**Kick-off: small crawling soft robot**

We are to develop a small soft robot. The customer supplies magnetic drive tables to builders of laboratory machines, who use them to study how a medicine could be carried across the stomach lining. They need a crawler to go with the table, and builders will treat it as a replaceable item.

The table is fixed. A magnet loops, weaves and tips under a non-magnetic floor at 0.5 to 16 Hz. At the robot it gives 80 mT on the low setting and 200 mT on the full one. The field divided by its gradient is 20 mm.

What the robot must do:

- Work wet, in water or gastric juice, with no cable and no cell.
- Fit within 20 x 8 mm laid flat, and stand no more than 2 mm high at rest.
- Weigh no more than 50 mg unloaded.
- Carry a 3.98 g capsule that lies across its back and bears on a band 3 mm long. The belly must stay at least 0.6 mm off the floor.
- Keep moving under that load at 200 mT.
- Advance at least 0.5 mm for each loop of the magnet, unloaded.
- Lift its front edge at least 3 mm on the low setting.
- Cross folds with flanks of 60 degrees.

We expect to make 200 a year, in laboratory lots. It is a middle-priced product: cost matters, but less than steady travel.

We make it ourselves, as a small moulding workshop. Two limits apply. Our moulds don't fill a broad wall thinner than 0.5 mm, and nobody here can place pieces smaller than 2 mm one by one.

**Design reasoning**

**What the brief comes down to**

The capsule weighs 3.98 g x 9.81 = 39 mN, about ninety times the robot's own weight. The full field also pulls the robot down. The opposite case is the low field, where little torque is available and the front must still rise 3 mm. So the body must bend easily, while what stands under it must not collapse.

**Decisions**

1. **A soft sheet on many small legs.** A few stout legs would be simpler to make. With feet 6 mm apart, though, a sheet soft enough to curl would sag by PL³/48EI = 0.039 x 6³ / (48 x 0.0070) = 25 mm under the capsule, so it would lie on the floor. At a spacing of 0.6 mm the same sum gives 0.025 mm. I use 336 legs on 17 x 7 mm, which is one for each 0.35 mm².

2. **The iron in the legs is the motor.** The field turns slender iron-filled legs toward its own direction, and its gradient pulls them along. No joint, bearing or cable is needed. Spread evenly, only 30% of the iron would lie in the legs. I put 16% iron by volume in the legs and 1% in the sheet, so the legs hold 87% of it. Curing over a magnet chains the grains along each leg.

3. **One silicone throughout.** Two-part PDMS encloses the iron, bends without hinges and lets legs and sheet cure into one rubber. With its iron the sheet has a modulus of 2.1 MPa and the legs 3.5 MPa.

4. **A sheet 0.18 mm thick.** A moulded sheet would be at least 0.5 mm thick. It would weigh 65 mg by itself and be 21 times as stiff. I therefore spin-coat a flat film. Its bending stiffness is 2.05 x 7 x 0.18³/12 = 0.0070 N·mm², so a curl of 12 mm radius takes 0.6 µN·m.

5. **Level rear, lifting front.** In a flapping stroke the first 6.6 mm stay level. The sheet then turns up 30 degrees on a 12 mm radius and runs out straight. The capsule sits 4.5 mm from the tail and bears from 3 to 6 mm, so it stays clear of the bend. The drawn curl is the sheet held by the field; free of the field it is flat.

6. **Tapered legs.** Each leg is a cone of 13 to 17 degrees with a 0.04 mm point. The thin point bends over like a foot while the thick shank stays upright. The taper also lets the leg leave its mould.

7. **Seven leg forms.** Heights run from 0.55 to 1.3 mm. The 110 long legs set the stance at 1.1 mm, and shorter ones come to bear in turn as the belly sinks. The nine tall legs stand only where the stroke raises the belly enough for them, more than 8.6 mm from the tail. Most legs lean 4 to 12 degrees, and six lean 24.

8. **Irregular placing.** Forty-six legs have listed places along one long edge, and 290 are scattered. Root axes are at least 0.46 mm apart, which leaves about 0.1 mm between the two thickest roots. Scattered legs also keep their axes 0.3 mm from any other at foot height, so that leaning feet don't cross.

**What the field gives against what each movement takes**

At 200 mT the field's energy density is 0.2²/(2µ₀) = 15.9 kPa. Over 9.1 mm³ of legs that is 145 µJ.

| | 80 mT | 200 mT |
|---|---|---|
| Torque, all legs (0.78 x energy) | 18 µN·m | 113 µN·m |
| Pull (2 x 1.09 x energy / 20 mm) | 2.5 mN | 15.8 mN |

- **Front, low field.** The 10.4 mm from the start of the bend to the front edge hold about 11 µN·m of the torque. Against it stand 8 from the pull if it acts straight down, 1.3 from weight and 0.6 from the sheet, or 10 in all. The margin is thin, and the torque fades as the legs come into line with the field. I estimate a slope of 29 degrees at a field tilt of 40, which may leave the edge under 3 mm, so the low stroke tips to 55.
- **Front upright, full field.** As the lift starts, at most 69 µN·m stands against 52: 50 from the pull, 1.3 from weight and 0.6 from the sheet.
- **Feet.** A field tilted 40 degrees bows a long leg's foot about 0.17 mm at 200 mT and 0.03 at 80. The pull slides the feet the rest of each step, planned at 0.6 mm for a flap. When the field weaves, each long edge lifts 7 degrees in turn, with 0.9 mm for each half.
- **Legs under the capsule.** With the belly at 0.7 mm, the shanks in the 3 mm band buckle at 57 mN in all. They carry 39 mN plus about 3 mN of pull. A body 5 mm wide would leave about 41 mN, with no margin.

**Making it, 200 a year**

- Sheet: spin-coat on a polystyrene plate, part-cure, then cut the rectangle out on that plate.
- Legs: one flat PTFE stencil with 336 conical holes, each vented at its point. Separate legs would mean 67,200 tiny pieces a year to place by hand. Drawing legs out of wet film with a magnet alone would leave their length and place uncontrolled.
- The stencil asks for cones without collars or undercuts along their own axes. The legs lean different ways, so the robot is peeled out and the rubber gives.
- Bought in: liquid silicone, soft iron powder of 6 to 10 µm, plates and the forming magnet. The robot holds no bought parts, cables or hoses.

**Order of work**

1. Spin, part-cure and cut the sheet.
2. Fill the stencil with the iron-rich mix.
3. Clip the stencil onto the sheet and cure both for an hour at 80 °C over the magnet.
4. Pull the spew from the vents by hand.
5. Peel the robot out from its tail, then weigh it.

There is nothing to service. A torn robot is replaced.

**Check against the brief**

| Target | Verdict |
|---|---|
| 20 x 8 mm flat | Met: sheet 17 x 7; a slanted leg at an edge could add at most 0.3 mm on its side |
| 2 mm high at rest | Met: 1.5 mm at the tall legs |
| 50 mg | Met: 21.4 mm³ x 1.10 + 9.1 mm³ x 2.12 = 43 mg |
| Carry 3.98 g, belly 0.6 mm up | To be tested; 57 mN against 42 at 0.7 mm |
| Move under that load at 200 mT | Missed on ground that grips; to be tested on slippery ground |
| 0.5 mm a loop, unloaded | To be tested; 0.6 planned |
| Front up 3 mm at 80 mT | To be tested; the drawn curl rises 3.6 mm, but I estimate that it takes a field tilt of about 50 degrees to pass 3 mm, and 40 may fall short. The low stroke therefore tips to 55; the first sample has to show whether that is enough |
| Folds with 60 degree flanks | To be tested |
| 0.5 to 16 Hz | To be tested |
| Wet, no cable or cell | No cable or cell: met. Life in gastric juice: to be tested |
| Mould and handling limits | Met: the sheet isn't moulded and no leg is handled |
| Middle price | Not costed |

**Weak spots, with loaded travel still open**

- Loaded travel: even if the whole 15.8 mN pulled forward, it would only overcome a friction of 15.8/39.5 = 0.4. I expect a stall near 0.3. Ground that grips needs a magnet raised closer, to about 500 mT, which the fixed table doesn't give and which would also load the shanks more. Twice the iron in the legs would add 9.1 x 0.16 x (7.87 - 1.03) = 10 mg and break the 50 mg limit. So I ask the customer: will loaded runs keep to ground with a friction well below 0.3, or may the robot weigh more, for more iron in its legs?
- The tall legs stand 0.2 mm proud when the sheet lies flat.
- Torn spew can leave up to 0.1 mm on a point.
- The legs' magnetic response is calculated. Measure it on the first sample, and try the filling, bond and peel as well.

**Grip under the capsule**

The model that follows has no answer on loaded ground. That answer holds up its release, as it may change the legs.

design.py (build123d, millimetres) builds the pieces and their assembly, and ends with product, the parts list, where each made piece names the folder of its shop programs. Its other words: bodies: what moves as one, the first standing still; joins: how the copies of a body hold; rolls: how it runs on the floor; rocks: how it rocks; order: each copy with the way it comes from, and how far; show: about six seconds of the product at work; along: threaded on before the wire is fixed; in_place: wound, tied or threaded where it sits; limbs: a latch, tab or flap that bends as part of its piece; carries: the load of its use; yearly: how many are made in a year; spec: the ratings, loads, sizes and flows of such a product; tools: tool points with their payload.

FILE: design.py
"""Multi-legged magnetic soft millirobot: a thin silicone sheet that walks on 336 pointed, iron-filled legs.

The sheet is a flat, spin-coated film. All legs are cast onto it at once, over a magnet, and cure into one rubber with it.
The iron in each leg is its motor. A magnet that moves under the floor bows the legs toward its field, which
lifts the front or one edge, and draws the robot along. Out of the field it lies flat on its feet.
The tail is at x = 0, the raised front toward +x.
"""

import functools
import itertools
import math
import random
from collections import namedtuple

from build123d import *


# Compound: one silicone throughout, with iron for nearly a third of the mass, most of it in the legs
MATERIAL = "silicone"  # PDMS filled with iron powder
SILICONE_DENSITY, IRON_DENSITY = 1.03, 7.87
SILICONE_MODULUS = 2  # MPa
SHEET_IRON, LEG_IRON = 0.01, 0.16  # shares of the volume

# Sheet
LENGTH = 17
WIDTH = 7
THICKNESS = 0.18
STANCE = 1.1  # of the belly above the floor
# The field holds the flat sheet at the top of a flapping stroke: level, one arc, then straight, with no twist
CURL_FROM = 6.6
CURL_RADIUS = 12  # of the back
CURL = 30
MID_RADIUS = CURL_RADIUS + THICKNESS / 2
CURL_TO = CURL_FROM + MID_RADIUS * math.radians(CURL)

TIP_D = 0.04
Form = namedtuple("Form", "name height root_d lean percent")  # percent: of the scattered legs
STUB, SHORT, MIDDLE, LEANING, SLANTED, LONG, TALL = FORMS = (
    Form("Stub leg", 0.55, 0.21, 12, 10),
    Form("Short leg", 0.75, 0.27, 8, 20),
    Form("Middle leg", 0.95, 0.31, 5, 20),
    Form("Leaning leg", 0.95, 0.31, 12, 13),
    Form("Slanted leg", 1.05, 0.3, 24, 2),
    Form("Long leg", STANCE, 0.33, 4, 30),
    Form("Tall leg", 1.3, 0.36, 4, 5),
)

# Along the near edge: (distance from the tail, distance from that edge, form, heading of the lean: 0 forward, 90 inward)
EDGE_LEGS = (
    (0.3, 0.55, STUB, 180), (0.65, 0.2, LONG, 180), (0.95, 0.7, STUB, 90), (1.2, 0.2, LONG, 180),
    (1.65, 0.3, MIDDLE, 150), (2.15, 0.2, SHORT, 100), (2.6, 0.35, LONG, 120), (2.9, 0.75, SHORT, 100),
    (3.15, 0.3, MIDDLE, 100), (3.85, 0.2, MIDDLE, 180), (4.05, 0.65, MIDDLE, 90), (4.55, 0.2, STUB, 90),
    (4.85, 0.7, SHORT, 100), (5.1, 0.2, LONG, 90), (5.6, 0.25, MIDDLE, 130), (5.75, 0.8, MIDDLE, 110),
    (6.05, 0.35, STUB, 100), (6.7, 0.2, SLANTED, 180), (6.85, 0.7, MIDDLE, 100), (7.35, 0.2, LONG, 180),
    (7.8, 0.35, MIDDLE, 130), (8.25, 0.5, LONG, 80), (8.75, 0.65, MIDDLE, 180), (9.05, 0.2, TALL, 90),
    (9.45, 0.5, LONG, 120), (9.95, 0.75, SHORT, 60), (10, 0.25, LONG, 90), (10.45, 0.35, LONG, 80),
    (10.75, 0.75, LONG, 180), (11.05, 0.2, TALL, 100), (11.6, 0.25, LONG, 140), (11.85, 0.7, MIDDLE, 180),
    (12.3, 0.2, LONG, 140), (12.55, 0.65, MIDDLE, 70), (12.9, 0.25, LONG, 100), (13.3, 0.6, SHORT, 80),
    (13.7, 0.2, MIDDLE, 90), (14.1, 0.6, MIDDLE, 40), (14.4, 0.2, LONG, 80), (14.7, 0.7, MIDDLE, 40),
    (15.05, 0.3, MIDDLE, 50), (15.4, 0.65, SHORT, 0), (15.85, 0.2, LONG, 0), (16.3, 0.35, LEANING, 20),
    (16.55, 0.75, LEANING, 40), (16.8, 0.2, STUB, 0),
)
EDGE_BAND = 0.8
# Beyond that band they are scattered at about 0.6 from foot to foot, each with a form and a heading of its own
LEG_COUNT = 336
ROOT_GAP, FOOT_GAP = 0.46, 0.3  # the least distances between two legs' axes
EDGE_MARGIN = 0.2
SCATTER = 142  # the number of the pattern

# Drive: the field of the magnet under the floor, as it must be at the robot
LOW_FIELD, FULL_FIELD = 80, 200  # mT: the low field lifts the front; the legs' whole swing takes the full one
FIELD_HZ = (0.5, 16)
FIELD_REACH = 20  # the field over its gradient, 24 above a 50 mm neodymium cube
# Tilts of the field from upright; a positive one draws the feet forward. Against the sheet's spring, its weight
# and the whole pull, they raise the front to a slope of about 15, 30 and 90 degrees
ROCK_TILT, FLAP_TILT, REAR_TILT = 20, 40, 95
LOW_TILT = 55  # of the low field's stroke: the front edge takes about 50 to rise 3
MU_0 = 4e-7 * math.pi
ALONG_CHAINS, ACROSS_CHAINS = 7.5, 2.3  # susceptibility of chained iron grains, for each unit of their share
ALONG_CONE, ACROSS_CONE = 0.08, 0.46  # demagnetising factors of a leg
ALONG_LEG, ACROSS_LEG = (1 / (1 / (chains * LEG_IRON) + cone) for chains, cone in ((ALONG_CHAINS, ALONG_CONE), (ACROSS_CHAINS, ACROSS_CONE)))

# Motion. The sheet's even bend is gathered at two narrow lanes that cross it between the legs
TAIL_LANE = 4.3  # distances from the tail
FRONT_LANE = (CURL_FROM + CURL_TO) / 2
DRAPED, UPRIGHT = -60, 90  # slope of either end: down the flank of a ridge, rearing
SETTLED = 2  # slope of the front when it stands on its feet
TAIL_LIFTED = 25
LEG_RANGE = (-30, 60)  # 120 to 30 degrees to the ground, by the field and the load on the foot
LEG_PIVOT = 0.35  # of its height: a leg bows most toward its point, and any way; here it swings fore and aft
FLAP_STEP, ROCK_STEP = 0.6, 0.9  # the magnet's advance in one loop, and in each half of a weave
ROCK = 7  # each long edge lifts by this angle

GRAMS = 0.043
# Under the capsule's 39 mN only the points bend over, like feet. The shanks stay upright, hold the belly 0.74 high and go on stepping.
# The full field moves that load on slippery ground. Ground that grips takes a 20 mm cube raised to 2 under the legs, about 500 mT:
# each loop then gains 0.6 at a friction of 0.6, and 0.2 at a friction of 1
PAYLOAD_GRAMS = 3.98
PAYLOAD_AT, PAYLOAD_SPAN = 4.5, 3  # the capsule lies across the back, this far from the tail, and bears on a band so long
LOADED_STANCE = 0.7
POSED_LENGTH = 16.5

Leg = namedtuple("Leg", "along y form heading")


def sheet_plane(along, y=0.0, depth=0.0):
    """The plane at a depth under the back and a distance from the tail: x toward the front, z toward the feet."""
    on_arc = min(max(along, CURL_FROM), CURL_TO)
    slope = math.degrees((on_arc - CURL_FROM) / MID_RADIUS)
    centre = Pos(CURL_FROM, y, STANCE + THICKNESS + CURL_RADIUS)
    return Plane(centre * Rot(Y=-slope) * Pos(along - on_arc, 0, -CURL_RADIUS - depth) * Rot(X=180))


def side_line(depth):
    """The sketch line that follows the back at a depth under it."""
    stations = (0, CURL_FROM, FRONT_LANE, CURL_TO, LENGTH)
    tail, *arc, nose = (Plane.XZ.to_local_coords(sheet_plane(along, depth=depth).origin) for along in stations)
    return Wire([Edge.make_line(tail, arc[0]), Edge.make_three_point_arc(*arc), Edge.make_line(arc[-1], nose)])


def make_body_sheet():
    back, belly = side_line(0), side_line(THICKNESS)
    with BuildPart() as sheet:
        with BuildSketch(Plane.XZ):
            with BuildLine():
                add([back, belly])
                Line(back @ 0, belly @ 0)
                Line(back @ 1, belly @ 1)
            make_face()
        extrude(amount=WIDTH / 2, both=True)
    return sheet.part


def leg_length(form):
    return form.height / math.cos(math.radians(form.lean))


def leg_radius(form, distance):
    """A leg's radius at a distance from its root."""
    return (form.root_d + (TIP_D - form.root_d) * distance / leg_length(form)) / 2


def leg_flank(form):
    """(radius, distance) from behind the root to the point."""
    return [(leg_radius(form, distance), distance) for distance in (-form.root_d, leg_length(form))]


def spike(flank, lean):
    """A flank revolved about an axis that leans from +z toward +x, and cut off at the belly, z = 0."""
    plane = Plane.XZ.rotated((0, lean, 0))
    with BuildPart() as cone:
        with BuildSketch(plane):
            Polygon((0, flank[0][1]), *flank, (0, flank[-1][1]), align=None)
        revolve(axis=Axis(plane.origin, plane.y_dir))
        split(bisect_by=Plane.XY)
    return cone.part


def make_stub_leg():
    return spike(leg_flank(STUB), STUB.lean)


def make_short_leg():
    return spike(leg_flank(SHORT), SHORT.lean)


def make_middle_leg():
    return spike(leg_flank(MIDDLE), MIDDLE.lean)


def make_leaning_leg():
    return spike(leg_flank(LEANING), LEANING.lean)


def make_slanted_leg():
    return spike(leg_flank(SLANTED), SLANTED.lean)


def make_long_leg():
    return spike(leg_flank(LONG), LONG.lean)


def make_tall_leg():
    return spike(leg_flank(TALL), TALL.lean)


def on_axis(leg, height):
    """Where a leg's axis lies in the plan of the flat sheet, at a height from the belly."""
    aside, heading = height * math.tan(math.radians(leg.form.lean)), math.radians(leg.heading)
    return leg.along + aside * math.cos(heading), leg.y + aside * math.sin(heading)


def scatter():
    """Where each leg stands on the flat sheet."""
    legs = [Leg(along, inset - WIDTH / 2, form, heading) for along, inset, form, heading in EDGE_LEGS]
    draw = random.Random(SCATTER)
    while len(legs) < LEG_COUNT:
        along = round(draw.uniform(EDGE_MARGIN, LENGTH - EDGE_MARGIN), 2)
        y = round(draw.uniform(EDGE_BAND - WIDTH / 2, WIDTH / 2 - EDGE_MARGIN), 2)
        on_lane = any(abs(along - lane) < EDGE_MARGIN for lane in (TAIL_LANE, FRONT_LANE))
        if on_lane or any(math.dist((along, y), (other.along, other.y)) < ROOT_GAP for other in legs):
            continue
        form, = draw.choices(FORMS, [form.percent for form in FORMS])
        above_floor = sheet_plane(along, y, THICKNESS + form.height).origin.Z >= 0
        leg = Leg(along, y, form if above_floor else LONG, round(draw.uniform(0, 360), -1))
        if all(math.dist(on_axis(leg, height), on_axis(other, height)) >= FOOT_GAP for other in legs for height in (SHORT.height, TALL.height)):
            legs.append(leg)
    return legs


SHEET = "Body sheet-1"
FIELD_OF_LEGS = scatter()
LEGS = {f"{form.name}-{number}": leg for form in FORMS
        for number, leg in enumerate((leg for leg in FIELD_OF_LEGS if leg.form == form), 1)}


def planted(form, shape):
    return [sheet_plane(leg.along, leg.y, THICKNESS).location * Rot(Z=-leg.heading) * shape
            for leg in FIELD_OF_LEGS if leg.form == form]


if __name__ == "__main__":
    assembly = Compound(children=[
        Location((0, 0, 0)) * make_body_sheet(),  # Body sheet-1
        *planted(STUB, make_stub_leg()),  # Stub leg
        *planted(SHORT, make_short_leg()),  # Short leg
        *planted(MIDDLE, make_middle_leg()),  # Middle leg
        *planted(LEANING, make_leaning_leg()),  # Leaning leg
        *planted(SLANTED, make_slanted_leg()),  # Slanted leg
        *planted(LONG, make_long_leg()),  # Long leg
        *planted(TALL, make_tall_leg()),  # Tall leg
    ])


def rounded(point):
    return [round(v, 3) for v in point]


def end_limb(name, lane, way, slope):
    """The sheet ahead of a lane (way 1) or behind it (way -1), with its legs; a positive angle lifts it from its slope."""
    bend = sheet_plane(lane, depth=THICKNESS / 2).origin
    rear, front = sorted((bend.X, bend.X + way * LENGTH / 2))
    return {"name": name, "of": SHEET, "box": [rounded((rear, -WIDTH, -WIDTH)), rounded((front, WIDTH, WIDTH))],
            "at": rounded(bend), "axis": [0, -way, 0], "range": [DRAPED - slope, UPRIGHT - slope],
            "with": [copy for copy, leg in LEGS.items() if way * (leg.along - lane) > 0]}


def leg_limb(name, copy):
    """The slender part of one leg; a positive angle swings the foot forward."""
    along, y, form, _ = LEGS[copy]
    knee = LEG_PIVOT * form.height
    return {"name": name, "of": copy, "box": [rounded((-STANCE, -STANCE, knee)), [STANCE, STANCE, 2 * STANCE]],
            "at": rounded(sheet_plane(along, y, THICKNESS + knee).origin), "axis": [0, -1, 0], "range": LEG_RANGE}


# Every leg between the lanes swings on its own; those of the front and the tail go with their end
BETWEEN_LANES = [copy for copy, leg in LEGS.items() if TAIL_LANE < leg.along < FRONT_LANE]
LEG_LIMBS = [leg_limb(f"leg {number}", copy) for number, copy in enumerate(BETWEEN_LANES, 1)]
LEGS_VOLUME = sum(math.pi / 12 * leg_length(form) * (form.root_d ** 2 + form.root_d * TIP_D + TIP_D ** 2) for _, _, form, _ in FIELD_OF_LEGS)


def modulus(iron):
    """Guth's law of filled rubber, in MPa."""
    return SILICONE_MODULUS * (1 + 2.5 * iron + 14.1 * iron ** 2)


def compound(iron):
    density = iron * IRON_DENSITY + (1 - iron) * SILICONE_DENSITY
    return {"of": "two-part liquid PDMS, 10 to 1, with soft iron powder of 6 to 10 um", "iron_by_mass": round(iron * IRON_DENSITY / density, 2),
            "g_per_cm3": round(density, 2), "modulus_MPa": round(modulus(iron), 1)}


def field_pressure(millitesla):
    """The field's energy in each unit of volume, in MPa."""
    return (millitesla / 1000) ** 2 / (2 * MU_0) / 1e6


@functools.cache
def foot_reach(millitesla, tilt, slices=50, rounds=200, damping=0.1):
    """How far a tilted field bows a standing leg's foot forward. Its couple fades as the leg comes into line with it."""
    step = STANCE / slices
    radii = [leg_radius(LONG, (number + 0.5) * step) for number in range(slices)]
    couple = (ALONG_LEG - ACROSS_LEG) * field_pressure(millitesla)
    slopes = [0] * slices
    for _ in range(rounds):
        turning = [couple * math.pi * r ** 2 * step * math.sin(2 * (math.radians(tilt) - slope)) for r, slope in zip(radii, slopes)]
        bends = [(sum(turning[number:]) - turning[number] / 2) * step / (modulus(LEG_IRON) * math.pi * r ** 4 / 4) for number, r in enumerate(radii)]
        slopes = [slope + damping * (bent - bend / 2 - slope) for slope, bend, bent in zip(slopes, bends, itertools.accumulate(bends))]
    return step * sum(map(math.sin, slopes))


def field_rating(millitesla):
    """The most torque and pull that a field gives all legs together, and each foot's reach in a flap."""
    energy = field_pressure(millitesla) * LEGS_VOLUME * 1000  # uJ
    return {"mT": millitesla, "torque_uNm": round((ALONG_LEG - ACROSS_LEG) * energy),
            "pull_mN": round(2 * ALONG_LEG * energy / FIELD_REACH, 1), "foot_mm": round(foot_reach(millitesla, FLAP_TILT), 2)}


def shank_load(form):
    """The load in N that buckles what is left upright of a leg at the loaded stance: Euler's, for a tapered post with a free end."""
    root, ankle = leg_radius(form, 0), leg_radius(form, LOADED_STANCE)
    return math.pi ** 2 * modulus(LEG_IRON) * (math.pi * root ** 2 * ankle ** 2 / 4) / (2 * LOADED_STANCE) ** 2


LEGS_BEAR = sum(shank_load(leg.form) for leg in FIELD_OF_LEGS
                if abs(leg.along - PAYLOAD_AT) <= PAYLOAD_SPAN / 2 and leg.form.height > LOADED_STANCE)

# One field acts on all legs, so they swing together: forward as the front lifts, back as the tail lifts.
# (seconds, field, its tilt, slope of the front, slope of the tail, lift of the far edge, step that begins here)
SETTLE = (0.35, FULL_FIELD, 0, SETTLED, 0, 0, 0)
GAIT = (
    SETTLE,
    # flapping
    *2 * ((0.5, FULL_FIELD, FLAP_TILT, CURL, 0, 0, FLAP_STEP), SETTLE),
    # rocking: the field also leans to each side in turn, and lifts that edge
    *2 * ((0.3, FULL_FIELD, ROCK_TILT, CURL / 2, 0, ROCK, ROCK_STEP), SETTLE,
          (0.3, FULL_FIELD, ROCK_TILT, CURL / 2, 0, -ROCK, ROCK_STEP), SETTLE),
    # at a fold: it rears upright, steps on, and lifts its tail after it
    (0.8, FULL_FIELD, REAR_TILT, UPRIGHT, 0, 0, FLAP_STEP),
    (0.8, FULL_FIELD, -FLAP_TILT, SETTLED, TAIL_LIFTED, 0, 0),
    (0.5, LOW_FIELD, LOW_TILT, CURL, 0, 0, FLAP_STEP),
)


def walk():
    """The gait as moves. The feet bow forward and the pull slides them on to the step's end; as they straighten, the body follows."""
    moves, footing = [], 0
    for seconds, millitesla, tilt, front, tail, rock, step in GAIT:
        footing += step
        reach = foot_reach(millitesla, tilt)
        swing = round(math.degrees(math.asin(reach / (STANCE * (1 - LEG_PIVOT)))))
        body = {"roll": round(footing - reach, 2), "rock": rock, "front pitch": front - CURL, "tail pitch": tail}
        moves.append({"move": body | {limb["name"]: swing for limb in LEG_LIMBS}, "seconds": seconds})
    return moves


# It carries no cell, board or cable. The magnet and its stages are laboratory equipment under the floor.
product = {
    "name": "Multi-legged magnetic soft millirobot",
    "yearly": 200,  # laboratory lots
    "pieces": {
        "Body sheet": {"folder": "body_sheet", "material": MATERIAL, "compound": compound(SHEET_IRON), "finish": "#52524d rubber"},
        **{form.name: {"folder": form.name.lower().replace(" ", "_"), "material": MATERIAL, "compound": compound(LEG_IRON),
                       "finish": "#2c2c2a rubber"} for form in FORMS},
    },
    "bodies": {"body": [SHEET]},
    # One flat stencil shapes all legs on the sheet in one casting, where the magnet alone would draw them out of it
    "joins": [[copy, SHEET, "overmould"] for copy in LEGS],
    "limbs": [
        *LEG_LIMBS,
        end_limb("front pitch", FRONT_LANE, 1, CURL),
        end_limb("tail pitch", TAIL_LANE, -1, 0),
    ],
    "rolls": {"along": [1, 0, 0], "wheels": []},  # it has no wheels: this is its travel on foot
    # It has no runners: about this centre the full rock tips it onto the feet of one edge
    "rocks": {"axis": [1, 0, 0], "centre": [LENGTH / 2, 0, round((WIDTH / 2 - EDGE_MARGIN) / math.tan(math.radians(ROCK / 2)))], "range": [-ROCK, ROCK]},
    "tools": [{"on": SHEET, "at": rounded(sheet_plane(PAYLOAD_AT).origin), "payload_kg": PAYLOAD_GRAMS / 1000}],
    "carries": [{"on": [SHEET], "newtons": round(PAYLOAD_GRAMS * 9.81e-3, 3)}],
    # No leg is ever handled: all are poured and cured on the sheet together
    "order": [{"put": [SHEET]}, *({"put": [copy], "in_place": "poured"} for copy in LEGS)],
    "show": walk(),
    "spec": {
        "size": [POSED_LENGTH, WIDTH, None],
        "grams": GRAMS,
        "legs_under_payload_bear_N": round(LEGS_BEAR, 3),
        "use": "wet, in water or gastric juice",
        "field_drive": {
            "by": "a permanent magnet that loops, weaves and tips under the floor",
            "on": "the iron in each leg",
            "hertz": FIELD_HZ,
            "gives": [field_rating(millitesla) for millitesla in (LOW_FIELD, FULL_FIELD)],
        },
    },
}
